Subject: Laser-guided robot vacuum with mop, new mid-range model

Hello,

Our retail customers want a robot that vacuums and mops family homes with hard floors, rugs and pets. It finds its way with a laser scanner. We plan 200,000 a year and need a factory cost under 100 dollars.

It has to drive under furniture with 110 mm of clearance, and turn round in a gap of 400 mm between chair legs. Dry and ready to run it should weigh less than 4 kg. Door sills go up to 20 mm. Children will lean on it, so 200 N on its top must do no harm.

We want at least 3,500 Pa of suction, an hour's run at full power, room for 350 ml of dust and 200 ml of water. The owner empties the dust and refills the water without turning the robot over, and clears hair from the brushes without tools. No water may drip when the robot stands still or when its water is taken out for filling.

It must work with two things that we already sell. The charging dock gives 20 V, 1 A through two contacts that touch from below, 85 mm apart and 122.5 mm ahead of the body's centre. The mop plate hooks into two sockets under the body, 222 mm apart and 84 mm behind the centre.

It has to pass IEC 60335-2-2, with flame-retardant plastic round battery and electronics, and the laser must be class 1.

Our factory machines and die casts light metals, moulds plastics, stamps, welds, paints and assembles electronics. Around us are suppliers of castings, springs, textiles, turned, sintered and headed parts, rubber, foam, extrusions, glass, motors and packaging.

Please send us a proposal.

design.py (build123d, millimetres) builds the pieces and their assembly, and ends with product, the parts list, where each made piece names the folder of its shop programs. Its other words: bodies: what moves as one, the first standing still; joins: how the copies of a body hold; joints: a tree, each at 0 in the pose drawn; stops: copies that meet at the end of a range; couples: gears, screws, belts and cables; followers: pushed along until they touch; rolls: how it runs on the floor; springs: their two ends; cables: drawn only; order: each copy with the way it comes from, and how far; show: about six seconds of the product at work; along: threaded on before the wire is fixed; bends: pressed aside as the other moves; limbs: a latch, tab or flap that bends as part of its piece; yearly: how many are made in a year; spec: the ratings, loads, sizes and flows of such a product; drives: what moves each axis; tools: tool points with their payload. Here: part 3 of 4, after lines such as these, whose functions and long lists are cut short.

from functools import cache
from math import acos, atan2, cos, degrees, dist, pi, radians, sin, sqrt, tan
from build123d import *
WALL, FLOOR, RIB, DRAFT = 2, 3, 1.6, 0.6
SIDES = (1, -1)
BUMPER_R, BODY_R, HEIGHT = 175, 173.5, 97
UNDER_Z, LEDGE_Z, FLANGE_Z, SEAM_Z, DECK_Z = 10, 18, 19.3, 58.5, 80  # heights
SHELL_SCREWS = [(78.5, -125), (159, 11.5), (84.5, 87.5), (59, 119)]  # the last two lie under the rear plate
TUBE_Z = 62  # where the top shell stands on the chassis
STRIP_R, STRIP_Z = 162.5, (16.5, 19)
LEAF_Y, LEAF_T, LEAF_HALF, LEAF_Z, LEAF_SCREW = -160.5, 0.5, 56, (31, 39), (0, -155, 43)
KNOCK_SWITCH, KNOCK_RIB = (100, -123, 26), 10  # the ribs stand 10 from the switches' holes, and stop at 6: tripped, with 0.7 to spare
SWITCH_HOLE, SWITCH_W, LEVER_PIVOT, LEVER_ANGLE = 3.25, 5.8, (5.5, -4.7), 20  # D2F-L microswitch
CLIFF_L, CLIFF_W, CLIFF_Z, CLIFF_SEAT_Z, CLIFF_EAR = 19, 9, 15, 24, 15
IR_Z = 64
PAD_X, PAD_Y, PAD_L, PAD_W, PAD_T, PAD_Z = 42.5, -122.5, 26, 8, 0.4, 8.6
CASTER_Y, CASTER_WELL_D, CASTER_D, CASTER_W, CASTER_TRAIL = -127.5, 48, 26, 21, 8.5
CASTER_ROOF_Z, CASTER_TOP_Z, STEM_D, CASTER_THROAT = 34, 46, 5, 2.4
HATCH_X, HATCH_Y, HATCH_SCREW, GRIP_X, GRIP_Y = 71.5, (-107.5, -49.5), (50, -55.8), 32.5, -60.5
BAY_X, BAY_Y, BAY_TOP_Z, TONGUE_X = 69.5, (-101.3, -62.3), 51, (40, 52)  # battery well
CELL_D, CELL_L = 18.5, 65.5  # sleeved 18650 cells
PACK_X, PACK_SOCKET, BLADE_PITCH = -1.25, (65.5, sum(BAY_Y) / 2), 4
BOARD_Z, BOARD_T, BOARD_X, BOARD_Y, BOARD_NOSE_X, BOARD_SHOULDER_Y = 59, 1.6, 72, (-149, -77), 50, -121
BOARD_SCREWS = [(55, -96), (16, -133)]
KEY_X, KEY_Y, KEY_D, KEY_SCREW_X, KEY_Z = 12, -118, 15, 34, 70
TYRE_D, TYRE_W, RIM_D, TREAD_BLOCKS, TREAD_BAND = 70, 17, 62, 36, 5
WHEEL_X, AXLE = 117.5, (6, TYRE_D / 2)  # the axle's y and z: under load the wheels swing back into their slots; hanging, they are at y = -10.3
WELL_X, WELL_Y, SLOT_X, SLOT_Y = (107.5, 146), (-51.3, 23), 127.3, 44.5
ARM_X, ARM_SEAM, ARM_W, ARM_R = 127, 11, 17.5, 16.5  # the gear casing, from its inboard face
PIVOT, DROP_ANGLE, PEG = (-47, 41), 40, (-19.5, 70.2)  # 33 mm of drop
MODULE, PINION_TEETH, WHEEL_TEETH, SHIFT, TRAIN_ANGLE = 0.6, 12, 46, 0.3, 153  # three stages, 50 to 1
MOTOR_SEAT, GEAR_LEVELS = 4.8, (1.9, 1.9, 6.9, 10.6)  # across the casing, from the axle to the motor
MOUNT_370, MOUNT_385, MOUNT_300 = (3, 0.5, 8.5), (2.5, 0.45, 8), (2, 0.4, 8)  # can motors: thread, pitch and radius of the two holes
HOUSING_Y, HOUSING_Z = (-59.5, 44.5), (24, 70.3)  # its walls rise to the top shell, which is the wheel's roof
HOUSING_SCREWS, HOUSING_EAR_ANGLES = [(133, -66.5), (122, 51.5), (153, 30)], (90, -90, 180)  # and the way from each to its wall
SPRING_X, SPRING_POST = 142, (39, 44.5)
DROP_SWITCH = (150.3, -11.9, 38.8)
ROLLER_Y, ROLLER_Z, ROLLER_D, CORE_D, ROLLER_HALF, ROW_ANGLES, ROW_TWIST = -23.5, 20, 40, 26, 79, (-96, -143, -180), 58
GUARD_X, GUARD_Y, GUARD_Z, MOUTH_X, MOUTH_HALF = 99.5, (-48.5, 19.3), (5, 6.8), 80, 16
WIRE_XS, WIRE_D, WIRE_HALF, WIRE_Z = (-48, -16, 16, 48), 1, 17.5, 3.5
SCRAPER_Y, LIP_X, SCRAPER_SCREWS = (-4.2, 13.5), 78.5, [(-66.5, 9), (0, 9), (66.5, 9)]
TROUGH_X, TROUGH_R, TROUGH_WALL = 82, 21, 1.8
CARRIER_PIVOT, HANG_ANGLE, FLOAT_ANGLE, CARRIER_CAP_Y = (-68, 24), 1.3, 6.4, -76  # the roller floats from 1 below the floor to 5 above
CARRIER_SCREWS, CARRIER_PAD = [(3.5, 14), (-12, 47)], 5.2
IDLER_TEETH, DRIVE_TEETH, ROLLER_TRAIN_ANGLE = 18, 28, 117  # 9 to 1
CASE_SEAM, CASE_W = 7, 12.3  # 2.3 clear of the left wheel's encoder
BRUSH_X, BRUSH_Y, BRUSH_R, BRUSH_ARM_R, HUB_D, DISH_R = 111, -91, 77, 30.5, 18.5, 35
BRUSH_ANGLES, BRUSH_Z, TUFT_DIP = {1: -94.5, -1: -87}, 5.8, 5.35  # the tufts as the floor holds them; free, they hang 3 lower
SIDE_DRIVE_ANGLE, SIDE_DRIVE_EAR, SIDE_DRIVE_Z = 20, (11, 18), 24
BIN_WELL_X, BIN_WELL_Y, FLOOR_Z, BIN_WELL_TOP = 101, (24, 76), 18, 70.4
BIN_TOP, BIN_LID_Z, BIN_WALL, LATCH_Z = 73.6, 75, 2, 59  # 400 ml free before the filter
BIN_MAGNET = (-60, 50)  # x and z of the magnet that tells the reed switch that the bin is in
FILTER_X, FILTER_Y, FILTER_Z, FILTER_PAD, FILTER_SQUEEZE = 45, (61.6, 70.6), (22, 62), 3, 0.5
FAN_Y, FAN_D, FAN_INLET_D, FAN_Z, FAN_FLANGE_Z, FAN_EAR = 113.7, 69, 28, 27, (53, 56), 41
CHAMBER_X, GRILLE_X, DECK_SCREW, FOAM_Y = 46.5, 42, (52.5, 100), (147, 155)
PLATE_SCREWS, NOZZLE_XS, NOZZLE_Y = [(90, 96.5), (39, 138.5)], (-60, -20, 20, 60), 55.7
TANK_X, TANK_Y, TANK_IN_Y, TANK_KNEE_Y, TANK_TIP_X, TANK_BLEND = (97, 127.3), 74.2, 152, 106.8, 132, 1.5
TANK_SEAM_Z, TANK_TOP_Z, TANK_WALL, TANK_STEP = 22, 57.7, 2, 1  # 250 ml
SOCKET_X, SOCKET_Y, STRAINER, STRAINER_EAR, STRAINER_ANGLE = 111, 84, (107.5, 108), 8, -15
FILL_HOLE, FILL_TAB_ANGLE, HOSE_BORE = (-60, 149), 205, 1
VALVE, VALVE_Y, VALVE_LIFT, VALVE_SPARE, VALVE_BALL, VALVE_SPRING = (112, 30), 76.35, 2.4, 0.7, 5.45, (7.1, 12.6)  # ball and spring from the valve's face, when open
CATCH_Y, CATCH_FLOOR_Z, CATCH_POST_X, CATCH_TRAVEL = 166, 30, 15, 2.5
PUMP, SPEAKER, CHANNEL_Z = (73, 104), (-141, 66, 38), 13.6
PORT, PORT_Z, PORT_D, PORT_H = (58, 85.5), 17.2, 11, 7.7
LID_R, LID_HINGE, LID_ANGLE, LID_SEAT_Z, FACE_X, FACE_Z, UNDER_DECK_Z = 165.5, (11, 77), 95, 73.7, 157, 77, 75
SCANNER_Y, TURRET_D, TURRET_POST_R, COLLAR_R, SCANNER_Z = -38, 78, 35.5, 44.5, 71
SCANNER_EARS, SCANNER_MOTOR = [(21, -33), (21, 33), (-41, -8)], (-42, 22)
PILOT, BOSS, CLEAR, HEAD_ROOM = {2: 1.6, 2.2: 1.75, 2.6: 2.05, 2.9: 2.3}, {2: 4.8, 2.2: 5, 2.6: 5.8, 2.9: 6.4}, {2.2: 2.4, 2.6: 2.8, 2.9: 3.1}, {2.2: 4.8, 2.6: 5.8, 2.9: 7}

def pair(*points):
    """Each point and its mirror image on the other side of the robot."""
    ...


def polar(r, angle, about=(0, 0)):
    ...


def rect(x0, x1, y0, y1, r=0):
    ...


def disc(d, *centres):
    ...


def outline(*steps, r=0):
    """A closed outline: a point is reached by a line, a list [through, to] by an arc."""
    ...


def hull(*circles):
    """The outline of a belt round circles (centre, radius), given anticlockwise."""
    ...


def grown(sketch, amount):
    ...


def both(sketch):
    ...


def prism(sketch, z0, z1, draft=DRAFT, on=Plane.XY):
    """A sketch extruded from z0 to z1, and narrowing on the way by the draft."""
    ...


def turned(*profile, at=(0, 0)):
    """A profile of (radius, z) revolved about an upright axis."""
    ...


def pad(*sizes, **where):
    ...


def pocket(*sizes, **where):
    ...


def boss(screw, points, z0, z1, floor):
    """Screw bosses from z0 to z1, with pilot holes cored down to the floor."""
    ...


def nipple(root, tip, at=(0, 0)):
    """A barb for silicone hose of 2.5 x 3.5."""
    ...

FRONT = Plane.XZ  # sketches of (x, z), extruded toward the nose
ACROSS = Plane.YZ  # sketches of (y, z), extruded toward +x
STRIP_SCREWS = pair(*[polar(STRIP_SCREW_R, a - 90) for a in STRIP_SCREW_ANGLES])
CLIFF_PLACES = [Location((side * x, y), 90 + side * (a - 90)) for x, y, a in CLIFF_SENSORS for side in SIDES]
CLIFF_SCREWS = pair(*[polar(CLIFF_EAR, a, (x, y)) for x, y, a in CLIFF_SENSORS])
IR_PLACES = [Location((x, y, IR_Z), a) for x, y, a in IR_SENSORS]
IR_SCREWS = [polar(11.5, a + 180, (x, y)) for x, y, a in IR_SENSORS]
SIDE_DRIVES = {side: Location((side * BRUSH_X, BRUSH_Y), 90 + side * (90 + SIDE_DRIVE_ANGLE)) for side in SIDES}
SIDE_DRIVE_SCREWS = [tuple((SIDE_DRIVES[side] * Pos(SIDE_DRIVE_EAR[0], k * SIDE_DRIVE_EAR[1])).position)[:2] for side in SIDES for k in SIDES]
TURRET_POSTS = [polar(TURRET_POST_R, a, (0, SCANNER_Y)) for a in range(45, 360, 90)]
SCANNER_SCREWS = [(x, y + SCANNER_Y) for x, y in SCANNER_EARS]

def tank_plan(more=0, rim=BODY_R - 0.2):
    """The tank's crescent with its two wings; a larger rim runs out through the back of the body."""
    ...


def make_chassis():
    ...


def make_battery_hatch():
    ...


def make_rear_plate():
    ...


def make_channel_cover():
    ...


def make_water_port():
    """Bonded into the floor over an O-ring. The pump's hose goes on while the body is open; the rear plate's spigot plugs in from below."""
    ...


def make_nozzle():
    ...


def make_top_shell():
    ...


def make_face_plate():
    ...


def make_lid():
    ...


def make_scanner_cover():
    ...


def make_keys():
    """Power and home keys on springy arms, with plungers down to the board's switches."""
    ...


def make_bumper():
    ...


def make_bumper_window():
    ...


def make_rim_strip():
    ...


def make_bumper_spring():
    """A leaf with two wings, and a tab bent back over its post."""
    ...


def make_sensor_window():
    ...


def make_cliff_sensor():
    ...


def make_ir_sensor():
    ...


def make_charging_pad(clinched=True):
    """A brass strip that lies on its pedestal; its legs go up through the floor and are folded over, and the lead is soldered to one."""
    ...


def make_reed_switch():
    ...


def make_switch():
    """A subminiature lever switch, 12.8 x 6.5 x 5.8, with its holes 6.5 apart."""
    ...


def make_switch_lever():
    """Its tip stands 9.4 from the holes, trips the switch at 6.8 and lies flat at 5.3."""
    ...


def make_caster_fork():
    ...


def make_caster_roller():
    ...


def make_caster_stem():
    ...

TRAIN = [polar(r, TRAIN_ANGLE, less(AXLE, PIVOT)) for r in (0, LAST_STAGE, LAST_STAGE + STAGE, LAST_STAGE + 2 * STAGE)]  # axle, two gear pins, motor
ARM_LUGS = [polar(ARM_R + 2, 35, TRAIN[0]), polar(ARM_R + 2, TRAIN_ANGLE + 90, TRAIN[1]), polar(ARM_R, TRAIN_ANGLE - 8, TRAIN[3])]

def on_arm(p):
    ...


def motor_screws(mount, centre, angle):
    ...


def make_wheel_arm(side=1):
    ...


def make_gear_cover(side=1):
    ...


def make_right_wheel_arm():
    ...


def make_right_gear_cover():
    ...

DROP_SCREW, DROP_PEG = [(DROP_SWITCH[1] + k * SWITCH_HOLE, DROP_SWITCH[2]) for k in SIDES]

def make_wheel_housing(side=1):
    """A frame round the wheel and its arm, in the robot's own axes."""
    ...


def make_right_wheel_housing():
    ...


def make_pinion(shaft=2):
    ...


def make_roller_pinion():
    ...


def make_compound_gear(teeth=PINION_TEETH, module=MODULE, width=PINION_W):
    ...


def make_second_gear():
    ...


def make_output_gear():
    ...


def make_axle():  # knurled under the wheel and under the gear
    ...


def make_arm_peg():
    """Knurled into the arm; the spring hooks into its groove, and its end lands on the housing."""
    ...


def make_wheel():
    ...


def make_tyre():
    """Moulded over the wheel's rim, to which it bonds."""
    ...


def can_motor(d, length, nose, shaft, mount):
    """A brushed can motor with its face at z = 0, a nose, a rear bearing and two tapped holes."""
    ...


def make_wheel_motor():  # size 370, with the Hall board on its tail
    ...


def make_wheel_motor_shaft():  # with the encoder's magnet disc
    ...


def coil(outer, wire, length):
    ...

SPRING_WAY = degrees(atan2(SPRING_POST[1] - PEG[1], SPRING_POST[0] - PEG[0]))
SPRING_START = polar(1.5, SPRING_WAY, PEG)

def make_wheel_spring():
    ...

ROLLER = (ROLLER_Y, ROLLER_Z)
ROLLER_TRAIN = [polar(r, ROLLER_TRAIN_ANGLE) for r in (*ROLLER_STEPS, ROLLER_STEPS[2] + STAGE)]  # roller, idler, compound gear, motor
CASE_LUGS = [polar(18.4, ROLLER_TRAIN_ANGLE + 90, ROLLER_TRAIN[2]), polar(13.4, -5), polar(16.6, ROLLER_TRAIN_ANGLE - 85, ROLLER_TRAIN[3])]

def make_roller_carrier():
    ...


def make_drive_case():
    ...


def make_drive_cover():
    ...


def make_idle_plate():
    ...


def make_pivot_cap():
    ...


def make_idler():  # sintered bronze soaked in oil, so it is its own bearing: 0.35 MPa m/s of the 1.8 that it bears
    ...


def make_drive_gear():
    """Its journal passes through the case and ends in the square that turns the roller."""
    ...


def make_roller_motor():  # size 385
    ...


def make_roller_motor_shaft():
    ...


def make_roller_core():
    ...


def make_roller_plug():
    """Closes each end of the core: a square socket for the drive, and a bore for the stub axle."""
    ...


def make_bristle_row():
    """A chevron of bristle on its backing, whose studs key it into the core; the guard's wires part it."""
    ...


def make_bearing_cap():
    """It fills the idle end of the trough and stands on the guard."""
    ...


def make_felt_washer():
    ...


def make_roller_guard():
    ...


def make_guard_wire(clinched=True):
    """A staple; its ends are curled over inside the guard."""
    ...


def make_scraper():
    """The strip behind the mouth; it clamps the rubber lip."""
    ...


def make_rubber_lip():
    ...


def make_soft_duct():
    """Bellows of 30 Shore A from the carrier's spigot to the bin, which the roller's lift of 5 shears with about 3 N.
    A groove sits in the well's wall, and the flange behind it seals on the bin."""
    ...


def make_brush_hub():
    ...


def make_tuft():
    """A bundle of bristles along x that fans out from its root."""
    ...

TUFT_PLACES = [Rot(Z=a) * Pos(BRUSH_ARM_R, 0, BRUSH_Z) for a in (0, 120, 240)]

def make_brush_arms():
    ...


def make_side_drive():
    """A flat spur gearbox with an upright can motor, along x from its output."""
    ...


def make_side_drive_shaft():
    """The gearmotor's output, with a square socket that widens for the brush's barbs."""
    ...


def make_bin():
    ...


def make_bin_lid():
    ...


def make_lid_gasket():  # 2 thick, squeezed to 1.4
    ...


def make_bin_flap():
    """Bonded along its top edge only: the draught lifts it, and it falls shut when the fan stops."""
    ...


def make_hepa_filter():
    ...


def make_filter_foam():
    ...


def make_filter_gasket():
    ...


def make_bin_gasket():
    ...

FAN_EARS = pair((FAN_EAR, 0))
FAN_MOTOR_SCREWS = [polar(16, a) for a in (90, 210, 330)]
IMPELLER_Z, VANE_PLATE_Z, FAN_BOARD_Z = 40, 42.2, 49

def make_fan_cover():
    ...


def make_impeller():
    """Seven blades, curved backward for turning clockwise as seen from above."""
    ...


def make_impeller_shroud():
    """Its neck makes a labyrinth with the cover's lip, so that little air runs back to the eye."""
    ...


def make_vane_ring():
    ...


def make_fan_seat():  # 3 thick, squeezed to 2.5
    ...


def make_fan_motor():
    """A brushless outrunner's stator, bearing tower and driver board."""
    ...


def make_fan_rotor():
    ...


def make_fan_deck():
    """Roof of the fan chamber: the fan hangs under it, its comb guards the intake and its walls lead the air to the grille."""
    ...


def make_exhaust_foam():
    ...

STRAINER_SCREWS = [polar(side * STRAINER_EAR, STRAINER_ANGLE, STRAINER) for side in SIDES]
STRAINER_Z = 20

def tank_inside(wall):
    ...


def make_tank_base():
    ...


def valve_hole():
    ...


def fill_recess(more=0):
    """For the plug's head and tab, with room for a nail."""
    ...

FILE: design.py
def make_tank_top():
    niche = rect(-23, 23, CATCH_Y - 5.5, 180, 2)
    posts = pair((CATCH_POST_X, CATCH_Y))
    with BuildPart() as top:
        pad(tank_plan(), TANK_SEAM_Z, TANK_TOP_Z)
        with BuildPart(mode=Mode.SUBTRACT):
            pad(tank_inside(TANK_WALL), TANK_SEAM_Z, TANK_TOP_Z - TANK_WALL)
            pocket(grown(niche, WALL), TANK_TOP_Z, CATCH_FLOOR_Z - WALL)
            pocket(fill_recess(1.8), TANK_TOP_Z, TANK_TOP_Z - 2 * WALL, 0)
        pad(tank_inside(1.1) - tank_inside(TANK_WALL), TANK_SEAM_Z, TANK_SEAM_Z - TANK_STEP, 0)  # tongue of the weld
        pocket(niche, TANK_TOP_Z, CATCH_FLOOR_Z)
        boss(2.2, posts, CATCH_FLOOR_Z - 1, CATCH_PLATE_Z + 2, CATCH_FLOOR_Z)
        pad(both(rect(CATCH_POST_X + 2, 24, CATCH_Y - 0.8, CATCH_Y + 0.8)), CATCH_FLOOR_Z - 1, CATCH_PLATE_Z - CATCH_TRAVEL)  # the catch's stops
        pad(disc(4.2, (0, CATCH_Y)), CATCH_FLOOR_Z - 1, CATCH_FLOOR_Z + 2.5, 0)
        pocket(fill_recess(), TANK_TOP_Z, TANK_TOP_Z - WALL, 0)
        pocket(disc(12, FILL_HOLE), TANK_TOP_Z - WALL, TANK_TOP_Z - 2 * WALL, 0)
        add(valve_hole(), mode=Mode.SUBTRACT)
    return top.part


def make_fill_plug():
    """A plug with a pull tab, a bead under the tank's top, and a breather hole that is too fine to drip."""
    with BuildPart() as plug:
        pad(hull(((0, 0), 8), ((12, 0), 3)), -1.8, 0, 0)
        add(turned((4.3, -1.8), (6.3, -1.8), (6.3, -3.8), (6.6, -4.1), (6.6, -4.6), (5.6, -6), (4.4, -6)))
        pocket(disc(1.4), -1.8, 0, 0)
    return plug.part


def make_valve_body():
    """Bonded inside the tank's wall. A spring shuts the ball on the O-ring; the inlet's spigot seals in that ring and lifts the ball."""
    start, floor = VALVE_SPRING
    with BuildPart() as valve:
        add(turned((3.75, 0), (5.5, 0), (5.5, 1.2), (5, 1.2), (5, 3.2), (4.4, 4), (4.1, floor + 1.2), (0, floor + 1.2), (0, floor), (2.95, floor), (3.1, 2.5), (3.75, 2.5)))
        with PolarLocations(0, 3):  # ribs that guide the spring and stop the ball
            pad(rect(2.3, 3.4, -0.5, 0.5), floor, start)
        pocket(disc(1.4), floor, floor + 1.2, 0)
        nipple(floor + 1.2, floor + 6.2)
    return valve.part


def make_valve_spring():
    return coil(4.4, 0.3, VALVE_SPRING[1] - VALVE_SPRING[0])


def make_strainer():
    """The pick-up on the tank's floor, along x from screw to screw."""
    with BuildPart() as strainer:
        pad(hull(((-STRAINER_EAR, 0), 2.8), ((0, 0), 5)) + hull(((0, 0), 5), ((STRAINER_EAR, 0), 2.8)), STRAINER_Z, STRAINER_Z + 1.5, 0)
        pad(disc(8), STRAINER_Z, UNDER_Z + TANK_WALL + 2.5)
        nipple(STRAINER_Z + 1.5, STRAINER_Z + 6.5)
        pocket(disc(5.4), UNDER_Z + WALL, STRAINER_Z)
        pocket(disc(1.4) + disc(CLEAR[2.2], *pair((STRAINER_EAR, 0))), STRAINER_Z - 1, STRAINER_Z + 1.5, 0)
    return strainer.part


def make_water_inlet():
    """A barb, a flange that is bonded to the tank bay's wall, and the spigot, whose tip is slotted to let water past the ball."""
    with BuildPart() as inlet:
        add(turned((0.7, -2.7), (5.5, -2.7), (5.5, -1.25), (2.95, -1.25), (2.9, 1.8), (2.13, 1.8), (2.08, 6.5), (1.55, 7.3), (1, 7.3)))
        pocket(rect(-3, 3, -0.5, 0.5), 7.3, 6.3, 0)
        nipple(-2.7, -7.7)
    return inlet.part


CATCH_PLATE_Z = CATCH_FLOOR_Z + 10.2


def make_tank_catch():
    """A tray in a niche 16 high: a finger presses it down and draws the tank out by its lip. Two stalks carry the barbs."""
    z = CATCH_PLATE_Z
    barb = outline((CATCH_Y - 5, z), (CATCH_Y + 4, z), (CATCH_Y + 4, SEAM_Z + 2.2), (CATCH_Y + 2.5, SEAM_Z + 2.2), (CATCH_Y - 0.1, SEAM_Z - 0.2), (CATCH_Y - 5, SEAM_Z - 2))
    with BuildPart() as catch:
        pad(rect(-22.4, 22.4, CATCH_Y - 4.9, 180, 1.5) & disc(2 * BODY_R - 1.6), z, z + 2, 0)
        pad(rect(-10, 10, CATCH_Y + 5, CATCH_Y + 6.6), z, z - 6)
        pad(rect(-10.5, 10.5, CATCH_Y + 4.6, CATCH_Y + 6.2), z + 2, z + 4.5)
        add(prism(both(rect(19.2, 21.9, CATCH_Y - 4.7, CATCH_Y + 3.3)), z + 2, SEAM_Z + 3) & prism(barb, -25, 25, 0, on=ACROSS))
        pad(disc(4.2, (0, CATCH_Y)), z, z - 2.5, 0)
        pocket(disc(5.6, *pair((CATCH_POST_X, CATCH_Y))), z, z + 2, 0)
    return catch.part


def make_catch_spring():
    return coil(6, 0.5, CATCH_PLATE_Z - CATCH_FLOOR_Z)


def make_pump():  # a peristaltic pump with its gearmotor below; at rest its rollers pinch the tube shut, so nothing drips
    with BuildPart() as pump:
        pad(disc(18), 0, 18, 0)
        pad(disc(21), 18, 28, 0)
        for at in pair((4, 0)):
            nipple(28, 33, at)
    return pump.part


def make_pump_cradle():
    with BuildPart() as cradle:
        add(turned((5, 0), (11.15, 0), (11.3, 8), (11, 14), (8.75, 14), (8.75, 2), (5, 2)))
    return cradle.part


# ---------------------------------------------------------------- battery, board, speaker, scanner
def make_battery():
    """Eight 18650 cells in a sleeve, along x, with the protection board and three sprung contacts at one end, and a pull tab below."""
    with BuildPart() as pack:
        with BuildSketch(ACROSS):
            with GridLocations(CELL_D, CELL_D, 2, 2):
                Circle(CELL_D / 2)
            Rectangle(2 * CELL_D - 3, CELL_D)
            Rectangle(CELL_D, 2 * CELL_D - 3)
        extrude(amount=CELL_L, both=True)
        pad(rect(-14, 14, -14, CELL_D, 2), CELL_L, CELL_L + 2.5, 0, on=ACROSS)
        with Locations((PACK_SOCKET[0] - PACK_X, 0)), GridLocations(1, BLADE_PITCH, 1, 3):
            pocket(rect(-0.3, 0.3, -1.6, 1.6), CELL_D, CELL_D - 7, 0)
        pad(rect(10, 50, -3.5, 3.5, 1), 0.3 - CELL_D, 0.6 - CELL_D, 0)
        pad(rect(46, 49, -3.5, 3.5), 0.6 - CELL_D, 2 - CELL_D, 0)
    return pack.part


def make_battery_socket():
    """It snaps up into the well's roof, which lies at z = 0; the pack is pushed onto its three blades."""
    barb = outline((1.9, FLOOR + 0.05), (2.85, FLOOR + 0.05), (2.85, FLOOR + 0.5), (2.3, 6.2), (1.9, 6.2))
    with BuildPart() as socket:
        pad(rect(-3.4, 3.4, -8, 8, 1), -0.8, 0, 0)
        pad(rect(-2.4, 2.4, -6.4, 6.4) - both(rect(1, 3, -3, 3)) + both(rect(1.6, 2.4, -2.5, 2.5)), 0, 6.2, 0)
        pad(both(barb), -2.5, 2.5, 0, on=FRONT)
        with GridLocations(1, BLADE_PITCH, 1, 3):
            pad(rect(-0.3, 0.3, -1.25, 1.25), -0.8, -7, 0)
    return socket.part


def make_battery_pad():
    with BuildPart() as cushion:
        pad(rect(-50, 50, -15, 15, 2), 0, 1.5, 0)
    return cushion.part


def make_end_pad():  # it takes up a pack that is 1 longer than drawn
    with BuildPart() as cushion:
        pad(rect(-14, 14, -12, 12, 2), 0, 3, 0)
    return cushion.part


BOARD_OUTLINE = [(BOARD_X, BOARD_Y[1]), (-BOARD_X, BOARD_Y[1]), (-BOARD_X, BOARD_SHOULDER_Y), (-BOARD_NOSE_X, BOARD_Y[0]), (BOARD_NOSE_X, BOARD_Y[0]), (BOARD_X, BOARD_SHOULDER_Y)]


def make_main_board():
    with BuildPart() as board:
        pad(outline(*BOARD_OUTLINE), 0, BOARD_T, 0)
        pocket(disc(2.7, *pair(*BOARD_SCREWS)), 0, BOARD_T, 0)
    return board.part


def make_speaker():
    with BuildPart() as speaker:
        add(turned((0, 1.5), (6, 2), (12, 0), (14, 0), (14, 2.5), (8, 5), (8, 9), (0, 9)))
    return speaker.part


SCANNER_BELT_Z, SCANNER_PULLEY_R, SCANNER_DRUM_R, BELT_D = 73, 4, 27, 1.5


def make_scanner_base():
    """The fixed half of the scanner: bearing, coils, speed sensor and plug, with three ears and the motor's shelf."""
    with BuildPart() as base:
        pad(disc(66), 59, SCANNER_Z - 2, 0)
        pad(disc(25), SCANNER_Z - 2, SCANNER_Z + 5, 0)
        for ear in SCANNER_EARS:
            pad(hull(((ear[0] * 0.82, ear[1] * 0.82), 4.5), (ear, 3.6)), SCANNER_Z - 2, SCANNER_Z, 0)
        pad(hull(((0, 0), 20), (SCANNER_MOTOR, 13)), SCANNER_Z - 4, SCANNER_Z - 2, 0)
        pocket(disc(24.8, SCANNER_MOTOR), 59, SCANNER_Z - 4, 0)
        pad(rect(-6, 6, -36, -30), 61, 66, 0)
        pocket(disc(CLEAR[2.6], *SCANNER_EARS) + disc(10.6, SCANNER_MOTOR) + disc(2.2, *motor_screws(MOUNT_300, SCANNER_MOTOR, 60)), SCANNER_Z - 4, SCANNER_Z, 0)
    return base.part


def make_scanner_head():
    """The turning half: belt drum, laser and lens."""
    z = SCANNER_Z - 1.8
    with BuildPart() as head:
        add(turned((12.6, z), (SCANNER_DRUM_R - 1, z), (SCANNER_DRUM_R - 1, SCANNER_Z + 0.3), (SCANNER_DRUM_R + 1, SCANNER_Z + 0.3), (SCANNER_DRUM_R, SCANNER_BELT_Z - 0.8), (SCANNER_DRUM_R, SCANNER_BELT_Z + 0.8),
                   (SCANNER_DRUM_R + 1, SCANNER_BELT_Z + 1.7), (SCANNER_DRUM_R + 1, 77), (30, 78), (30, HEIGHT - 6), (28, HEIGHT - 4), (0, HEIGHT - 4), (0, SCANNER_Z + 5.2), (12.6, SCANNER_Z + 5.2)))
        pocket(disc(7, (12, 86.5)) + disc(5.5, (-12, 86.5)), 22, 32, 0, on=FRONT)
    return head.part


def make_scanner_motor():  # size 300
    return can_motor(24.4, 12.3, 6.15, 2, MOUNT_300)


def make_scanner_pulley():
    z, r = SCANNER_BELT_Z - SCANNER_Z + 4, SCANNER_PULLEY_R
    with BuildPart() as pulley:
        add(turned((0, -13), (1, -13), (1, z - 1.4), (r + 1, z - 1.4), (r, z - 0.8), (r, z + 0.8), (r + 1, z + 1.4), (0, z + 1.4)))
    return pulley.part


def make_scanner_belt():
    with BuildPart() as belt:
        path = hull(((0, 0), SCANNER_DRUM_R + BELT_D / 2), (SCANNER_MOTOR, SCANNER_PULLEY_R + BELT_D / 2)).wire()
        with BuildSketch(Plane(path @ 0, z_dir=path % 0)):
            Circle(BELT_D / 2)
        sweep(path=path)
    return belt.part


# ---------------------------------------------------------------- standard parts
def cross_recess(d, top):
    pocket(rect(-0.5 * d, 0.5 * d, -0.12 * d, 0.12 * d) + rect(-0.12 * d, 0.12 * d, -0.5 * d, 0.5 * d), top, top - 0.45 * d, 0)


@cache
def make_tapping_screw(d, length):
    r, h = 0.95 * d, 0.83 * d
    with BuildPart() as screw:
        add(turned((0, -length), (0.1 * d, -length), (d / 2, 0.8 * d - length), (d / 2, 0), (r, 0), (r, 0.55 * h), (0.65 * r, h), (0, h)))
        cross_recess(d, h)
    return screw.part


@cache
def make_motor_screw(d, length):
    """A pan head screw to ISO 7045; it goes in with thread lock."""
    r, h = {2: (2, 1.6), 2.5: (2.5, 2.1), 3: (2.8, 2.4)}[d]
    with BuildPart() as screw:
        add(turned((0, -length), (0.38 * d, -length), (d / 2, 0.12 * d - length), (d / 2, 0), (r, 0), (r, 0.45 * h), (0.58 * r, h), (0, h)))
        cross_recess(d, h)
    return screw.part


def make_o_ring(bore, cord):
    with BuildPart() as ring:
        Torus((bore + cord) / 2, cord / 2)
    return ring.part


def make_ball(d):
    with BuildPart() as ball:
        Sphere(d / 2)
    return ball.part


@cache
def make_pin(d, length):
    """A plain or a grooved pin; grooves are not drawn."""
    with BuildPart() as pin:
        pad(disc(d), 0, length, 0)
        chamfer(pin.edges().filter_by(GeomType.CIRCLE), 0.1 * d)
    return pin.part


@cache
def make_ring(bore, outside, width):
    """A washer, or one ring of a ball bearing."""
    with BuildPart() as ring:
        pad(disc(outside) - disc(bore), 0, width, 0)
    return ring.part


def make_magnet():
    with BuildPart() as magnet:
        pad(disc(6), 0, 3, 0)
    return magnet.part


def make_e_clip():
    with BuildPart() as clip:
        pad(disc(9) - disc(4) - rect(-1.7, 1.7, 0, 5), 0, 0.7, 0)
    return clip.part


# ---------------------------------------------------------------- sockets and leads
SOCKETS = {  # on the main board: x, y, turn
    "battery": (51.5, -127.5, 52), "bin": (-57, -129, -52), "dock +": (23, -143.5, 0), "dock -": (-23, -143.5, 0), "dock receiver": (0, -143.5, 0),
    "wall sensor": (-45.5, -82, 0), "fan": (-34, -82.5, 0), "scanner motor": (-23.5, -82, 0), "scanner": (-13.5, -82, 0),
    "speaker": (-4, -82, 0), "pump": (32, -82, 0), "roller": (42, -82.5, 0),
    **{f"{name} {hand}": (side * x, y, turn) for side, hand in ((1, "left"), (-1, "right"))
       for name, x, y, turn in (("wheel", 66.5, -89, 90), ("drop", 66.5, -101.5, 90), ("brush", 66.7, -110, 90), ("side cliff", 55, -82, 0), ("front cliff", 42, -143.5, 0), ("bumper", 32, -143.5, 0))}}
HANDS = {1: "left", -1: "right"}  # as the robot drives
CHANNEL_X, BATTERY_PLUG, BATTERY_PITCH = 104.45, 20, 3.96  # the leads' channel past the wheels; the lying plug's length from its pins


def lead(d, finish, *corners, start="frame", end="frame"):
    """A cable through its corners, each rounded to a bend that it bears; its last point rides on the body end."""
    points = [Vector(c) for c in corners]
    ways = [(b - a).normalized() for a, b in zip(points, points[1:])]
    through = [(points[0], ways[0])]
    for corner, before, after in zip(points[1:], ways, ways[1:]):
        reach = 3.4 * d * tan(radians(before.get_angle(after)) / 2)
        through += [(corner - before * reach, before), (corner + after * reach, after)]
    through.append((points[-1], ways[-1]))
    through = [t for t, following in zip(through, through[1:]) if t is through[0] or (t[0] - following[0]).length > 1.5] + through[-1:]
    return {"d": d, "finish": finish, "through": [[end if t is through[-1] else start, [round(v, 2) for v in t[0]], [round(v, 3) for v in t[1]]] for t in through]}


def plugged(socket, rise, d, finishes, *corners, side=1, end="frame", fan_out=None):
    """Cores side by side that stand up from their socket on the board; side mirrors the corners, fan_out parts a pair at its far end.
    In the channel between bin well and wheel housing they lie one above the other."""
    x, y, turn = SOCKETS[socket]
    middle = lead(d * (1 + 0.15 * len(finishes)), None, (x, y, BOARD_Z + BOARD_T), (x, y, rise), *[(side * a, b, c) for a, b, c in corners], end=end)["through"]
    pitch, before, pitches = Vector(polar(d, turn)), Vector(0, 0, 1), []
    for _, point, way in middle:
        if before.get_angle(Vector(way)) > 0.5:
            pitch = pitch.rotate(Axis((0, 0, 0), before.cross(Vector(way))), before.get_angle(Vector(way)))
        if abs(point[0]) == CHANNEL_X:
            pitch = Vector(0, 0, d if pitch.Z >= 0 else -d)
        before = Vector(way)
        pitches.append(pitch)
    if fan_out:
        pitches[-1] = Vector(fan_out) * (1 if pitch.dot(Vector(fan_out)) > 0 else -1)
    return [{"d": d, "finish": finish, "through": [[body, [round(v, 2) for v in Vector(point) + step * (k - (len(finishes) - 1) / 2)], way] for (body, point, way), step in zip(middle, pitches)]}
            for k, finish in enumerate(finishes)]


RED, BLACK, BLUE, HOSE = "red plastic", "black plastic", "blue plastic", "black silicone"
PAIR, TRIPLE = (RED, BLACK), (RED, BLUE, BLACK)
CABLES = [
    *[lead(1.6, finish, *[(*polar(reach, turn - 90, pin), z) for reach, z in ((BATTERY_PLUG / 2, BOARD_Z + 5), (BATTERY_PLUG + 6, BOARD_Z + 5), (BATTERY_PLUG + 6, 49))],
           (PACK_SOCKET[0] + 1.6 * k, -118, 49), (PACK_SOCKET[0] + 1.6 * k, -108, 55.7), (PACK_SOCKET[0] + 1.6 * k, PACK_SOCKET[1] - 6.4, 55.7))
      for x, y, turn in [SOCKETS["battery"]] for k, finish in enumerate(TRIPLE, -1) for pin in [polar(BATTERY_PITCH * k, turn, (x, y))]],
    *[core for side, socket, finish in ((1, "dock +", RED), (-1, "dock -", BLACK))
      for core in plugged(socket, 69, 1.3, [finish], (23, -155, 69), (26, -154, 53), (50, -140, 42), (PAD_X + 10.5, PAD_Y, 32), (PAD_X + 10.5, PAD_Y, UNDER_Z + FLOOR + PAD_T), side=side)],
    # the four leads into the top shell lie in service loops: plugged in, the shell lifts by 150
    *plugged("dock receiver", 72.7, 0.9, TRIPLE, (14, -150, 72.7), (66, -135, 72.7), (70, -145, 72.7), (36, -157, 72.7), (0, -157, 72.7), (0, -157, IR_Z)),
    *plugged("wall sensor", 72, 0.9, TRIPLE, (-104, -78, 70), (-92, -116, 72), (-116, -108, 72), (-142, -80, 71), (-157, -60, 69.5), (-157, -46, 70), (-157, -46, IR_Z)),
    *plugged("scanner", 72, 0.9, TRIPLE, (-13.5, -91, 72), (-52, -91, 72), (-52, -101, 72), (30, -101, 72), (30, -91, 72), (14, -91, 72), (0, -94, 69), (0, -86, 63.5), (0, -74, 63.5)),
    *plugged("scanner motor", 72, 1, PAIR, (-60, -62, 71), (-92, -56, 58), (-92, -32, 58), (-66, -36, 58), (-68, -16, 58), (-54.2, -16, 58)),
    *plugged("bin", 69, 0.9, PAIR, (-75, -113, 66), (-75, -110, 56), (-75, -60, 56), (-75, -20, 53), (-82, 8, BIN_MAGNET[1] + 6), (-82, 20, BIN_MAGNET[1]), (BIN_MAGNET[0] - 11.5, 20, BIN_MAGNET[1])),
    *plugged("roller", 73, 1.4, PAIR, (44, -66, 73), (31, -66, 58), (28, -51.5, 50.8), (40.5, -51.5, 50.8), end="carrier"),
    *plugged("fan", 72, 1.3, TRIPLE, (-72, -50, 66), (-72, 8, 66), (-CHANNEL_X, 20, 67.5), (-CHANNEL_X, 97, 67.5), (-70, 96, 66), (-58, 90, 66.5), (-24, 90, 66.5), (-17, FAN_Y, 66), (-17, FAN_Y, FAN_BOARD_Z + 7)),
    *plugged("speaker", 73, 1, PAIR, (-40, -74, 73.8), (-77, -50, 66), (-77, 5, 66), (-CHANNEL_X, 20, 63.5), (-CHANNEL_X, 55, 63.5), (SPEAKER[0] + 7, SPEAKER[1], 66), (SPEAKER[0] + 7, SPEAKER[1], SPEAKER[2] + 8)),
    *plugged("pump", 72, 1, PAIR, (38, -68, 72), (38, 4, 64), (CHANNEL_X, 20, 66), (CHANNEL_X, 97, 66), (87, 101, 66), (87, 101, 35), (81.6, 101.5, 35)),
    *[core for side, hand in HANDS.items() for core in (
        *plugged(f"wheel {hand}", 72, 1.2, TRIPLE, (84, -110, 72), (104, -104, 68), (97.7, -72, 69), (97.7, *polar(12, TRAIN_ANGLE, on_arm(TRAIN[3]))), side=side, end=f"{hand} arm"),
        *plugged(f"brush {hand}", 73, 1, PAIR, (82.3, -101.4, 67), (82.3, -101.4, 55), side=side),
        *plugged(f"drop {hand}", 70, 0.9, PAIR, (125, -86, 66), (151.9, -70, 54), (157, -45, 39), (160.5, DROP_SWITCH[1] - 2.5, DROP_SWITCH[2] - 3.3), (153.4, DROP_SWITCH[1] - 2.5, DROP_SWITCH[2] - 3.3), side=side, fan_out=(0, 5.08, 0)),
        *plugged(f"side cliff {hand}", 73.3, 0.9, TRIPLE, (120, -83, 73), (150, -78, 48), (154, -52, 30.8), (153, -18, 30.8), side=side),
        *plugged(f"front cliff {hand}", 69, 0.9, TRIPLE, (42, -154, 69), (35.5, -150, 46), (35.5, -146, 40), (35.5, -146, CLIFF_SEAT_Z + 7.2), side=side),
        *plugged(f"bumper {hand}", 71, 0.9, PAIR, (72, -146, 66), (102.5, -119.5, 60), (102.5, -119.5, KNOCK_SWITCH[2] + 3.1), side=side, fan_out=(5.08, 0, 0)))],
    lead(3.5, HOSE, (*STRAINER, STRAINER_Z + 6.5), (*STRAINER, 53.5), (88, 133, 53.5), (88, 133, VALVE[1] - 1), (VALVE[0], 120, VALVE[1]), (VALVE[0], VALVE_Y + 18.8, VALVE[1]), start="tank", end="tank"),
    lead(3.5, HOSE, (VALVE[0], TANK_Y - 9.7, VALVE[1]), (VALVE[0], 49, VALVE[1]), (VALVE[0], 56, 66), (VALVE[0], 104, 66), (PUMP[0] + 4, PUMP[1], 66), (PUMP[0] + 4, PUMP[1], 53)),
    lead(3.5, HOSE, (PUMP[0] - 4, PUMP[1], 53), (PUMP[0] - 4, PUMP[1], 66), (*PORT, 66), (*PORT, PORT_Z + PORT_H + 5)),
]


# ---------------------------------------------------------------- assembly
def across(side, x, at, turn=0):
    """A place on an axis across the robot at (y, z); its z points outboard."""
    return Plane((side * x, *at), (0, cos(radians(turn)), sin(radians(turn))), (side, 0, 0)).location


def on_case(p):
    return p[0] + ROLLER_Y, p[1] + ROLLER_Z


def from_above(points, z):
    return [Location((x, y, z)) for x, y in points]


def from_below(points, z):
    return [Location((x, y, z), (180, 0, 0)) for x, y in points]


def upright(y, lean=0):
    """A sheet's place on a wall that faces the nose and leans back by the draft."""
    return Plane((0, y, 0), (1, 0, 0), (0, -cos(radians(lean)), sin(radians(lean)))).location


if __name__ == "__main__":
    here, fan, scanner, caster = Location(), Location((0, FAN_Y, 0)), Location((0, SCANNER_Y, 0)), Location((0, CASTER_Y, 0))
    brushes = [Location((side * BRUSH_X, BRUSH_Y), BRUSH_ANGLES[side]) for side in SIDES]
    knock = [Location(KNOCK_SWITCH), Location((-KNOCK_SWITCH[0], KNOCK_SWITCH[1], KNOCK_SWITCH[2] + SWITCH_W), (0, 180, 0))]
    drop = [across(1, x, DROP_SWITCH[1:], 180) for x in (DROP_SWITCH[0], -DROP_SWITCH[0] - SWITCH_W)]
    valve = Location((VALVE[0], VALVE_Y, VALVE[1]), (-90, 0, 0))
    springs = [Plane((side * SPRING_X, *SPRING_START), z_dir=(0, *polar(1, SPRING_WAY))).location for side in SIDES]
    lean, wheel_x, roller_motor = tan(radians(DRAFT)), WHEEL_X - TYRE_W / 2, on_case(ROLLER_TRAIN[3])
    window, cliff, ir, pad_, switch, lever, nozzle = make_sensor_window(), make_cliff_sensor(), make_ir_sensor(), make_charging_pad(), make_switch(), make_switch_lever(), make_nozzle()
    peg, pinion, compound, second, output, axle, wheel, tyre = make_arm_peg(), make_pinion(), make_compound_gear(), make_second_gear(), make_output_gear(), make_axle(), make_wheel(), make_tyre()
    motor, rotor, spring, plug, row, felt, wire, cap = make_wheel_motor(), make_wheel_motor_shaft(), make_wheel_spring(), make_roller_plug(), make_bristle_row(), make_felt_washer(), make_guard_wire(), make_pivot_cap()
    hub, arms, tuft, side_drive, side_shaft, washer = make_brush_hub(), make_brush_arms(), make_tuft(), make_side_drive(), make_side_drive_shaft(), make_ring(3.2, 7, 0.5)
    thin, small, long, screw, big = make_tapping_screw(2, 10), make_tapping_screw(2.2, 6.5), make_tapping_screw(2.2, 9.5), make_tapping_screw(2.6, 8), make_tapping_screw(2.9, 9.5)
    assembly = Compound(children=[
        here * make_chassis(),  # Chassis-1
        here * make_top_shell(),  # Top shell-1
        *[p * big for p in from_below(pair(*SHELL_SCREWS), TUBE_Z - WALL)],  # Shell screw
        here * make_face_plate(),  # Face plate-1
        here * make_lid(),  # Lid-1
        *[across(side, LID_R - 11, LID_HINGE) * make_pin(3, 16) for side in SIDES],  # Lid pin
        here * make_keys(),  # Keys-1
        *[p * small for p in from_below(pair((KEY_SCREW_X, KEY_Y)), KEY_Z - 1.2)],  # Key screw
        here * make_battery_hatch(),  # Battery hatch-1
        *[p * screw for p in from_below(pair(HATCH_SCREW), UNDER_Z + WALL + 0.4)],  # Hatch screw
        Location((PACK_X, sum(BAY_Y) / 2, UNDER_Z + FLOOR + CELL_D)) * make_battery(),  # Battery-1
        Location((*PACK_SOCKET, BAY_TOP_Z)) * make_battery_socket(),  # Battery socket-1
        Location((0, sum(BAY_Y) / 2, BAY_TOP_Z - 1.5)) * make_battery_pad(),  # Battery pad-1
        across(-1, CELL_L - PACK_X, (sum(BAY_Y) / 2, UNDER_Z + FLOOR + CELL_D)) * make_end_pad(),  # End pad-1
        Location((0, 0, BOARD_Z)) * make_main_board(),  # Main board-1
        *[p * screw for p in from_above(pair(*BOARD_SCREWS), BOARD_Z + BOARD_T)],  # Board screw
        across(1, SPEAKER[0], SPEAKER[1:]) * make_speaker(),  # Speaker-1
        here * make_bumper(),  # Bumper-1
        here * make_bumper_window(),  # Bumper window-1
        here * make_rim_strip(),  # Rim strip-1
        *[p * small for p in from_below(STRIP_SCREWS, STRIP_Z[0] + 2)],  # Strip screw
        here * make_bumper_spring(),  # Bumper spring-1
        Location((*LEAF_SCREW[:2], LEAF_SCREW[2] + LEAF_T)) * screw,  # Leaf screw-1
        *[p * switch for p in knock],  # Bumper switch
        *[p * lever for p in knock],  # Bumper switch lever
        *[p * thin for p in from_above(pair((KNOCK_SWITCH[0] - SWITCH_HOLE, KNOCK_SWITCH[1])), KNOCK_SWITCH[2] + SWITCH_W)],  # Switch screw
        *[p * window for p in CLIFF_PLACES],  # Sensor window
        *[p * cliff for p in CLIFF_PLACES],  # Cliff sensor
        *[p * small for p in from_above(CLIFF_SCREWS, CLIFF_SEAT_Z + 2.4)],  # Cliff screw
        *[p * ir for p in IR_PLACES],  # Infrared sensor
        *[p * small for p in from_below(IR_SCREWS, IR_Z - 1.6)],  # Infrared screw
        *[Location((side * PAD_X, PAD_Y, PAD_Z), 90 - side * 90) * pad_ for side in SIDES],  # Charging pad
        caster * make_caster_fork(),  # Caster fork-1
        caster * Pos(Z=CASTER_D + 1.5) * make_caster_stem(),  # Caster stem-1
        caster * Pos(Z=CASTER_TOP_Z + 0.12) * make_e_clip(),  # Caster clip-1
        across(1, 0, (CASTER_Y + CASTER_TRAIL, CASTER_D / 2)) * make_caster_roller(),  # Caster roller-1
        across(1, -15, (CASTER_Y + CASTER_TRAIL, CASTER_D / 2)) * make_pin(3, 30),  # Caster pin-1
        here * make_wheel_housing(),  # Left wheel housing-1
        here * make_right_wheel_housing(),  # Right wheel housing-1
        across(1, ARM_X, PIVOT) * make_wheel_arm(),  # Left wheel arm-1
        across(-1, ARM_X, PIVOT) * make_right_wheel_arm(),  # Right wheel arm-1
        across(1, ARM_X, PIVOT) * make_gear_cover(),  # Left gear cover-1
        across(-1, ARM_X, PIVOT) * make_right_gear_cover(),  # Right gear cover-1
        *[across(side, ARM_X + ARM_SEAM + 3, on_arm(p)) * long for side in SIDES for p in ARM_LUGS],  # Cover screw
        *[p * screw for side in SIDES for p in from_above([(side * x, y) for x, y in HOUSING_SCREWS], HOUSING_Z[0] + 2)],  # Housing screw
        *[across(side, WELL_X[0] - 3.5, PIVOT) * make_pin(4, 45) for side in SIDES],  # Pivot pin
        *[across(side, ARM_X, PEG) * peg for side in SIDES],  # Arm peg
        *[across(side, ARM_X + MOTOR_SEAT, on_arm(TRAIN[3]), TRAIN_ANGLE - side * 90) * motor for side in SIDES],  # Wheel motor
        *[across(side, ARM_X + MOTOR_SEAT, on_arm(TRAIN[3]), TRAIN_ANGLE) * rotor for side in SIDES],  # Wheel motor shaft
        *[across(side, ARM_X + MOTOR_SEAT + RIB, on_arm(p)) * make_motor_screw(3, 5) for side in SIDES for p in motor_screws(MOUNT_370, TRAIN[3], TRAIN_ANGLE)],  # Wheel motor screw
        *[across(1, TROUGH_X + RIB, p) * make_motor_screw(2.5, 5) for p in motor_screws(MOUNT_385, roller_motor, ROLLER_TRAIN_ANGLE)],  # Roller motor screw
        *[scanner * p * make_motor_screw(2, 5) for p in from_above(motor_screws(MOUNT_300, SCANNER_MOTOR, 60), SCANNER_Z - 2)],  # Scanner motor screw
        *[across(side, ARM_X + GEAR_LEVELS[3], on_arm(TRAIN[3]), TRAIN_ANGLE) * pinion for side in SIDES],  # Pinion
        across(1, TROUGH_X + 5.8, roller_motor, ROLLER_TRAIN_ANGLE) * make_roller_pinion(),  # Roller pinion-1
        *[across(side, ARM_X + GEAR_LEVELS[1], on_arm(TRAIN[1]), TRAIN_ANGLE) * second for side in SIDES],  # Second gear
        *[across(side, ARM_X + GEAR_LEVELS[2], on_arm(TRAIN[2]), TRAIN_ANGLE) * compound for side in SIDES],  # Compound gear
        across(1, TROUGH_X + 1.9, on_case(ROLLER_TRAIN[2]), ROLLER_TRAIN_ANGLE) * compound,  # Compound gear-3
        *[across(side, ARM_X + 2, on_arm(TRAIN[2])) * make_pin(2, 14) for side in SIDES],  # Gear pin

        *[across(side, ARM_X - 2, on_arm(TRAIN[1])) * make_pin(2, 16) for side in SIDES],  # Long gear pin
        *[across(side, ARM_X + GEAR_LEVELS[0], AXLE, TRAIN_ANGLE) * output for side in SIDES],  # Output gear
        *[across(side, ARM_X - 6, AXLE) * make_ring(7.3, 11, 5) for side in SIDES],  # Wheel bearing outer
        *[across(side, ARM_X - 6, AXLE) * make_ring(5, 6.9, 5) for side in SIDES],  # Wheel bearing inner
        *[across(side, wheel_x, AXLE) * axle for side in SIDES],  # Axle
        *[across(side, wheel_x, AXLE) * wheel for side in SIDES],  # Wheel
        *[across(side, wheel_x, AXLE) * tyre for side in SIDES],  # Tyre
        *[p * spring for p in springs],  # Wheel spring
        *[p * washer for p in from_above(pair((SPRING_X, SPRING_POST[0])), SPRING_POST[1] + 1.5)],  # Spring washer
        *[p * small for p in from_above(pair((SPRING_X, SPRING_POST[0])), SPRING_POST[1] + 2)],  # Spring screw
        *[p * switch for p in drop],  # Drop switch
        *[p * lever for p in drop],  # Drop switch lever
        *[across(side, DROP_SWITCH[0] + SWITCH_W, DROP_SCREW) * thin for side in SIDES],  # Switch screw
        here * make_roller_carrier(),  # Roller carrier-1
        across(1, TROUGH_X, ROLLER) * make_drive_case(),  # Drive case-1
        across(1, TROUGH_X, ROLLER) * make_drive_cover(),  # Drive cover-1
        across(-1, TROUGH_X, ROLLER) * make_idle_plate(),  # Idle plate-1
        *[across(side, TROUGH_X + 1.8, p) * small for side in SIDES for p in CARRIER_SCREWS],  # End plate screw
        *[across(1, TROUGH_X + CASE_SEAM + 2, on_case(p)) * small for p in CASE_LUGS],  # Drive cover screw
        across(1, TROUGH_X, roller_motor, ROLLER_TRAIN_ANGLE + 90) * make_roller_motor(),  # Roller motor-1
        across(1, TROUGH_X, roller_motor, ROLLER_TRAIN_ANGLE) * make_roller_motor_shaft(),  # Roller motor shaft-1
        across(1, TROUGH_X, on_case(ROLLER_TRAIN[2])) * make_pin(2, 12),  # Roller gear pin-1
        across(1, TROUGH_X - 1.8, on_case(ROLLER_TRAIN[1])) * make_pin(4, 8),  # Idler pin-1
        across(1, TROUGH_X + 2.1, on_case(ROLLER_TRAIN[1]), ROLLER_TRAIN_ANGLE) * make_idler(),  # Idler-1
        across(1, TROUGH_X, ROLLER, ROLLER_TRAIN_ANGLE) * make_drive_gear(),  # Drive gear-1
        *[p * cap for p in from_above(pair((TROUGH_X - 3.5, CARRIER_CAP_Y)), CARRIER_PIVOT[1] + 3.1)],  # Pivot cap
        *[p * screw for p in from_above(pair((TROUGH_X - 3.5, CARRIER_CAP_Y)), CARRIER_PIVOT[1] + 5.1)],  # Pivot cap screw
        across(1, 0, ROLLER) * make_roller_core(),  # Roller core-1
        *[across(side, ROLLER_HALF, ROLLER, ROLLER_TRAIN_ANGLE) * plug for side in SIDES],  # Roller plug
        *[across(1, 0, ROLLER, a + ROW_ANGLES[0]) * row for a in (0, 180)],  # Red bristle row
        *[across(1, 0, ROLLER, a + ROW_ANGLES[1]) * row for a in (0, 180)],  # Grey bristle row
        *[across(1, 0, ROLLER, a + ROW_ANGLES[2]) * row for a in (0, 180)],  # Purple bristle row
        *[across(side, ROLLER_HALF, ROLLER) * felt for side in SIDES],  # Felt washer
        across(-1, ROLLER_HALF - 12, ROLLER) * make_pin(3, 18),  # Stub axle-1
        across(-1, TROUGH_X - 1.4, ROLLER, 180) * make_bearing_cap(),  # Bearing cap-1
        across(-1, TROUGH_X + 0.2, ROLLER) * make_ring(4.65, 7, 3),  # Roller bearing outer-1
        across(-1, TROUGH_X + 0.2, ROLLER) * make_ring(3, 4.3, 3),  # Roller bearing inner-1
        here * make_roller_guard(),  # Roller guard-1
        *[Location((x, ROLLER_Y, WIRE_Z)) * wire for x in WIRE_XS],  # Guard wire
        here * make_rubber_lip(),  # Rubber lip-1
        here * make_scraper(),  # Scraper-1
        *[p * small for p in from_below(SCRAPER_SCREWS, GUARD_Z[0] - 0.4)],  # Scraper screw
        here * make_soft_duct(),  # Soft duct-1
        *[SIDE_DRIVES[side] * side_drive for side in SIDES],  # Side drive
        *[p * side_shaft for p in brushes],  # Side drive shaft
        *[p * screw for p in from_above(SIDE_DRIVE_SCREWS, SIDE_DRIVE_Z + 2)],  # Side drive screw
        *[p * hub for p in brushes],  # Brush hub
        *[p * arms for p in brushes],  # Brush arms
        *[p * q * tuft for p in brushes for q in TUFT_PLACES],  # Tuft
        here * make_bin(),  # Bin-1
        here * make_bin_lid(),  # Bin lid-1
        Location((0, 0, BIN_LID_Z - 2)) * make_lid_gasket(),  # Lid gasket-1
        upright(BIN_WELL_Y[0] + 0.9 + BIN_WALL + BIN_TOP * lean, -DRAFT) * make_bin_flap(),  # Bin flap-1
        upright(BIN_WELL_Y[0] + 3.42 + BIN_WALL + BIN_TOP * lean, -DRAFT) * Pos(BIN_MAGNET) * make_magnet(),  # Bin magnet-1
        upright(BIN_WELL_Y[0] - 2.42 - UNDER_Z * lean, DRAFT) * Pos(BIN_MAGNET) * make_reed_switch(),  # Reed switch-1
        here * make_hepa_filter(),  # HEPA filter-1
        upright(FILTER_Y[0] + FILTER_SQUEEZE) * make_filter_foam(),  # Filter foam-1
        upright(FILTER_Y[1] - FILTER_SQUEEZE + FILTER_PAD) * make_filter_gasket(),  # Filter gasket-1
        upright(BIN_WELL_Y[1] - FLOOR_Z * lean, DRAFT) * make_bin_gasket(),  # Bin gasket-1
        fan * make_fan_cover(),  # Fan cover-1
        fan * make_impeller(),  # Impeller-1
        fan * make_impeller_shroud(),  # Impeller shroud-1
        fan * make_vane_ring(),  # Vane ring-1
        fan * make_fan_seat(),  # Fan seat-1
        fan * make_fan_motor(),  # Fan motor-1
        fan * make_fan_rotor(),  # Fan rotor-1
        *[fan * p * small for p in from_above(FAN_MOTOR_SCREWS, FAN_BOARD_Z + 1.2)],  # Fan motor screw
        *[fan * p * make_tapping_screw(2.6, 12) for p in from_below(FAN_EARS, FAN_FLANGE_Z[0])],  # Fan screw
        here * make_fan_deck(),  # Fan deck-1
        *[p * screw for p in from_above(pair(DECK_SCREW), SEAM_Z + WALL)],  # Deck screw
        upright(FOAM_Y[1]) * make_exhaust_foam(),  # Exhaust foam-1
        here * make_rear_plate(),  # Rear plate-1
        here * make_channel_cover(),  # Channel cover-1
        Location((*PORT, PORT_Z)) * make_water_port(),  # Water port-1
        Location((*PORT, PORT_Z + 1.25)) * make_o_ring(4, 2),  # Port seal-1
        *[Location((x, NOZZLE_Y, UNDER_Z)) * nozzle for x in NOZZLE_XS],  # Nozzle
        *[p * screw for p in from_below(pair(*PLATE_SCREWS), UNDER_Z + WALL + 1)],  # Plate screw
        Location((*PUMP, FLOOR_Z)) * make_pump_cradle(),  # Pump cradle-1
        Location((*PUMP, FLOOR_Z + 2)) * make_pump(),  # Pump-1
        Location((VALVE[0], TANK_Y - 2, VALVE[1]), (-90, 0, 0)) * make_water_inlet(),  # Water inlet-1
        here * make_tank_base(),  # Tank base-1
        here * make_tank_top(),  # Tank top-1
        Location((*FILL_HOLE, TANK_TOP_Z - 0.2), FILL_TAB_ANGLE) * make_fill_plug(),  # Fill plug-1
        valve * make_valve_body(),  # Valve body-1
        valve * Pos(Z=1.25) * make_o_ring(4, 2),  # Valve seal-1
        valve * Pos(Z=VALVE_BALL) * make_ball(5),  # Valve ball-1
        valve * Pos(Z=VALVE_SPRING[0]) * make_valve_spring(),  # Valve spring-1
        Location(STRAINER, STRAINER_ANGLE) * make_strainer(),  # Strainer-1
        *[p * small for p in from_above(STRAINER_SCREWS, STRAINER_Z + 1.5)],  # Strainer screw
        here * make_tank_catch(),  # Tank catch-1
        Location((0, CATCH_Y, CATCH_FLOOR_Z)) * make_catch_spring(),  # Catch spring-1
        *[p * washer for p in from_above(pair((CATCH_POST_X, CATCH_Y)), CATCH_PLATE_Z + 2)],  # Catch washer
        *[p * small for p in from_above(pair((CATCH_POST_X, CATCH_Y)), CATCH_PLATE_Z + 2.5)],  # Catch screw
        scanner * make_scanner_base(),  # Scanner base-1
        scanner * make_scanner_head(),  # Scanner head-1
        scanner * Location((*SCANNER_MOTOR, SCANNER_Z - 4), 150) * make_scanner_motor(),  # Scanner motor-1
        scanner * Location((*SCANNER_MOTOR, SCANNER_Z - 4)) * make_scanner_pulley(),  # Scanner pulley-1
        scanner * Pos(Z=SCANNER_BELT_Z) * make_scanner_belt(),  # Scanner belt-1
        *[p * screw for p in from_below(SCANNER_SCREWS, SCANNER_Z - 2)],  # Scanner screw
        scanner * make_scanner_cover(),  # Scanner cover-1
        *[p * long for p in from_below(TURRET_POSTS, DECK_Z - 0.5)],  # Turret screw
    ])


# ---------------------------------------------------------------- product
def made(folder, material, finish, **more):
    return {"folder": folder, "material": material, "finish": finish, **more}


def bought(name, finish, material, grams, **more):
    return {"bought": name, "finish": finish, "material": material, "grams": grams, **more}


def n(name, first, last=None):
    """Copies of a piece: the first so many, or those from first to last."""
    return [f"{name}-{k}" for k in (range(first, last + 1) if last else range(1, first + 1))]


def put(copies, way=None, travel=100, **more):
    copies = [copies] if isinstance(copies, str) else copies
    return {"put": copies, **({"from": list(way), "travel": travel} if way else {}), **more}


def hinge(name, on, at, axis=(1, 0, 0), moves=None, **more):
    return {"name": name, "type": "hinge", "on": on, "moves": moves or name, "at": list(at), "axis": list(axis), **more}


def slide(name, on, at, axis, travel, start=0, **more):
    return {"name": name, "type": "slide", "on": on, "moves": name, "at": list(at), "axis": list(axis), "range": [start, travel], **more}


def motor_holes(d, pitch, r):
    return [{"male": False, "d": d, "pitch": pitch, "from": [x, 0, 0], "to": [x, 0, -4.2]} for x in (r, -r)]


def mesh(follows, drive, ratio, *between):
    return {"follows": follows, "drive": drive, "ratio": round(ratio, 4), "between": list(between)}


UP, DOWN, BACK, AHEAD = (0, 0, 1), (0, 0, -1), (0, 1, 0), (0, -1, 0)
MATT, GLOSS, SMOKE, GEAR_WHITE, RUBBER = "#1b1b1c plastic", "#0d0d0e plastic", "#1c1c1e clear", "white plastic", "black rubber"
POM, STEEL, FIREPROOF = "acetal (POM)", "cold-heading steel C10C", "PC-ABS V0"  # the last encloses the pack and the boards
WHEEL_MOTOR, ROLLER_MOTOR = "DC motor 370, 14.4 V 3 W, with Hall encoder", "DC motor 385, 14.4 V 12 W"
SIDE_MOTOR, FAN_MOTOR = "geared DC motor 14.4 V 1 W, 50:1", "brushless fan motor with driver, 14.4 V 35 W, 24000 rpm, knurled shaft with a flat"
SCANNER, SCANNER_DRIVE, SWITCH = "360 degree laser scanner, 5 V 1.5 W, class 1", "DC motor 300 with belt pulley, 5 V 0.3 W", "lever microswitch D2F-L, 30 V 0.1 A"
MODULES = [(k + 1, side, HANDS[side], HANDS[side].capitalize()) for k, side in enumerate(SIDES)]
LEVERS = [lever for k, side, hand, Hand in MODULES for lever in (  # joint, copy, what presses it, pivot and axis
    (f"{hand} bumper switch", f"Bumper switch lever-{k}", "Bumper-1", (side * (KNOCK_SWITCH[0] + LEVER_PIVOT[0]), KNOCK_SWITCH[1] + LEVER_PIVOT[1], KNOCK_SWITCH[2] + SWITCH_W / 2), (0, 0, -side)),
    (f"{hand} drop switch", f"Drop switch lever-{k}", f"Arm peg-{k}", (side * (DROP_SWITCH[0] + SWITCH_W / 2), DROP_SWITCH[1] - LEVER_PIVOT[0], DROP_SWITCH[2] - LEVER_PIVOT[1]), (-1, 0, 0)))]
ROW_COPIES = [*n("Red bristle row", 2), *n("Grey bristle row", 2), *n("Purple bristle row", 2)]  # in the order of ROW_TURNS


def wheel_steps(k, side, hand, Hand):
    out, inward = (side, 0, 0), (-side, 0, 0)
    return [
        {"group": f"{hand} wheel", "steps": [put(f"Wheel-{k}"), put(f"Tyre-{k}", in_place="poured"), put(f"Axle-{k}", inward, 40)]},  # the tyre is injected over the rim
        {"group": f"{hand} motor", "steps": [put([f"Wheel motor-{k}", f"Wheel motor shaft-{k}"]), put(f"Pinion-{k}", out, 10)]},
        {"group": f"{hand} arm", "steps": [
            put(f"{Hand} wheel arm-1"), put([f"Wheel bearing outer-{k}", f"Wheel bearing inner-{k}"], inward, 25),
            put([f"Gear pin-{k}", f"Long gear pin-{k}"], out, 30), put(f"Arm peg-{k}", inward, 35), put(f"@{hand} motor", inward, 40), put(n("Wheel motor screw", 2 * k - 1, 2 * k), out, 25),
            put(f"@{hand} wheel", inward, 45), put(f"Output gear-{k}", out, 25), put(f"Second gear-{k}", out, 25), put(f"Compound gear-{k}", out, 25),
            put(f"{Hand} gear cover-1", out, 25), put(n("Cover screw", 3 * k - 2, 3 * k), out, 25)]},
        {"group": f"{hand} wheel module", "steps": [
            put(f"{Hand} wheel housing-1"), put(f"@{hand} arm", UP, 80), put(f"Pivot pin-{k}", out, 55), put([f"Drop switch-{k}", f"Drop switch lever-{k}"], out, 15),
            put(f"Switch screw-{k + 2}", out, 15), put(f"Wheel spring-{k}", UP, 30), put(f"Spring washer-{k}", UP, 20), put(f"Spring screw-{k}", UP, 20)]},
        put(f"@{hand} wheel module", UP), put(n("Housing screw", 3 * k - 2, 3 * k), UP)]


def brush_steps(k, side, hand, Hand):
    return [{"group": f"{hand} brush", "steps": [put([f"Brush hub-{k}", *n("Tuft", 3 * k - 2, 3 * k)]), put(f"Brush arms-{k}", in_place="poured")]},  # injected over them
            put(f"@{hand} brush", DOWN, 30)]


product = {
    "name": "Laser robot vacuum and mop",
    "yearly": 200000,
    "pieces": {
        "Chassis": made("chassis", FIREPROOF, MATT), "Top shell": made("top_shell", FIREPROOF, MATT), "Face plate": made("face_plate", "PC", GLOSS), "Lid": made("lid", "PC", GLOSS),
        "Scanner cover": made("scanner_cover", "ABS", GLOSS), "Keys": made("keys", FIREPROOF, "dark grey plastic"),
        "Battery hatch": made("battery_hatch", FIREPROOF, MATT), "Rear plate": made("rear_plate", "ABS", MATT), "Channel cover": made("channel_cover", "ABS", MATT),
        "Battery pad": made("battery_pad", "foam", "black foam"), "End pad": made("end_pad", "foam", "black foam"), "Nozzle": made("nozzle", "silicone", RUBBER), "Main board": made("main_board", "FR4", "green plastic"),
        "Bumper": made("bumper", FIREPROOF, MATT), "Bumper window": made("bumper_window", "PC", GLOSS), "Rim strip": made("rim_strip", "ABS", MATT),
        "Bumper spring": made("bumper_spring", "stainless spring steel 301", "stainless steel", flexible=True),
        "Sensor window": made("sensor_window", "PC", GLOSS), "Charging pad": made("charging_pad", "brass C260", "nickel", set=True),
        "Caster fork": made("caster_fork", "PA6", GLOSS), "Caster roller": made("caster_roller", POM, GLOSS), "Caster stem": made("caster_stem", STEEL, "zinc steel"),
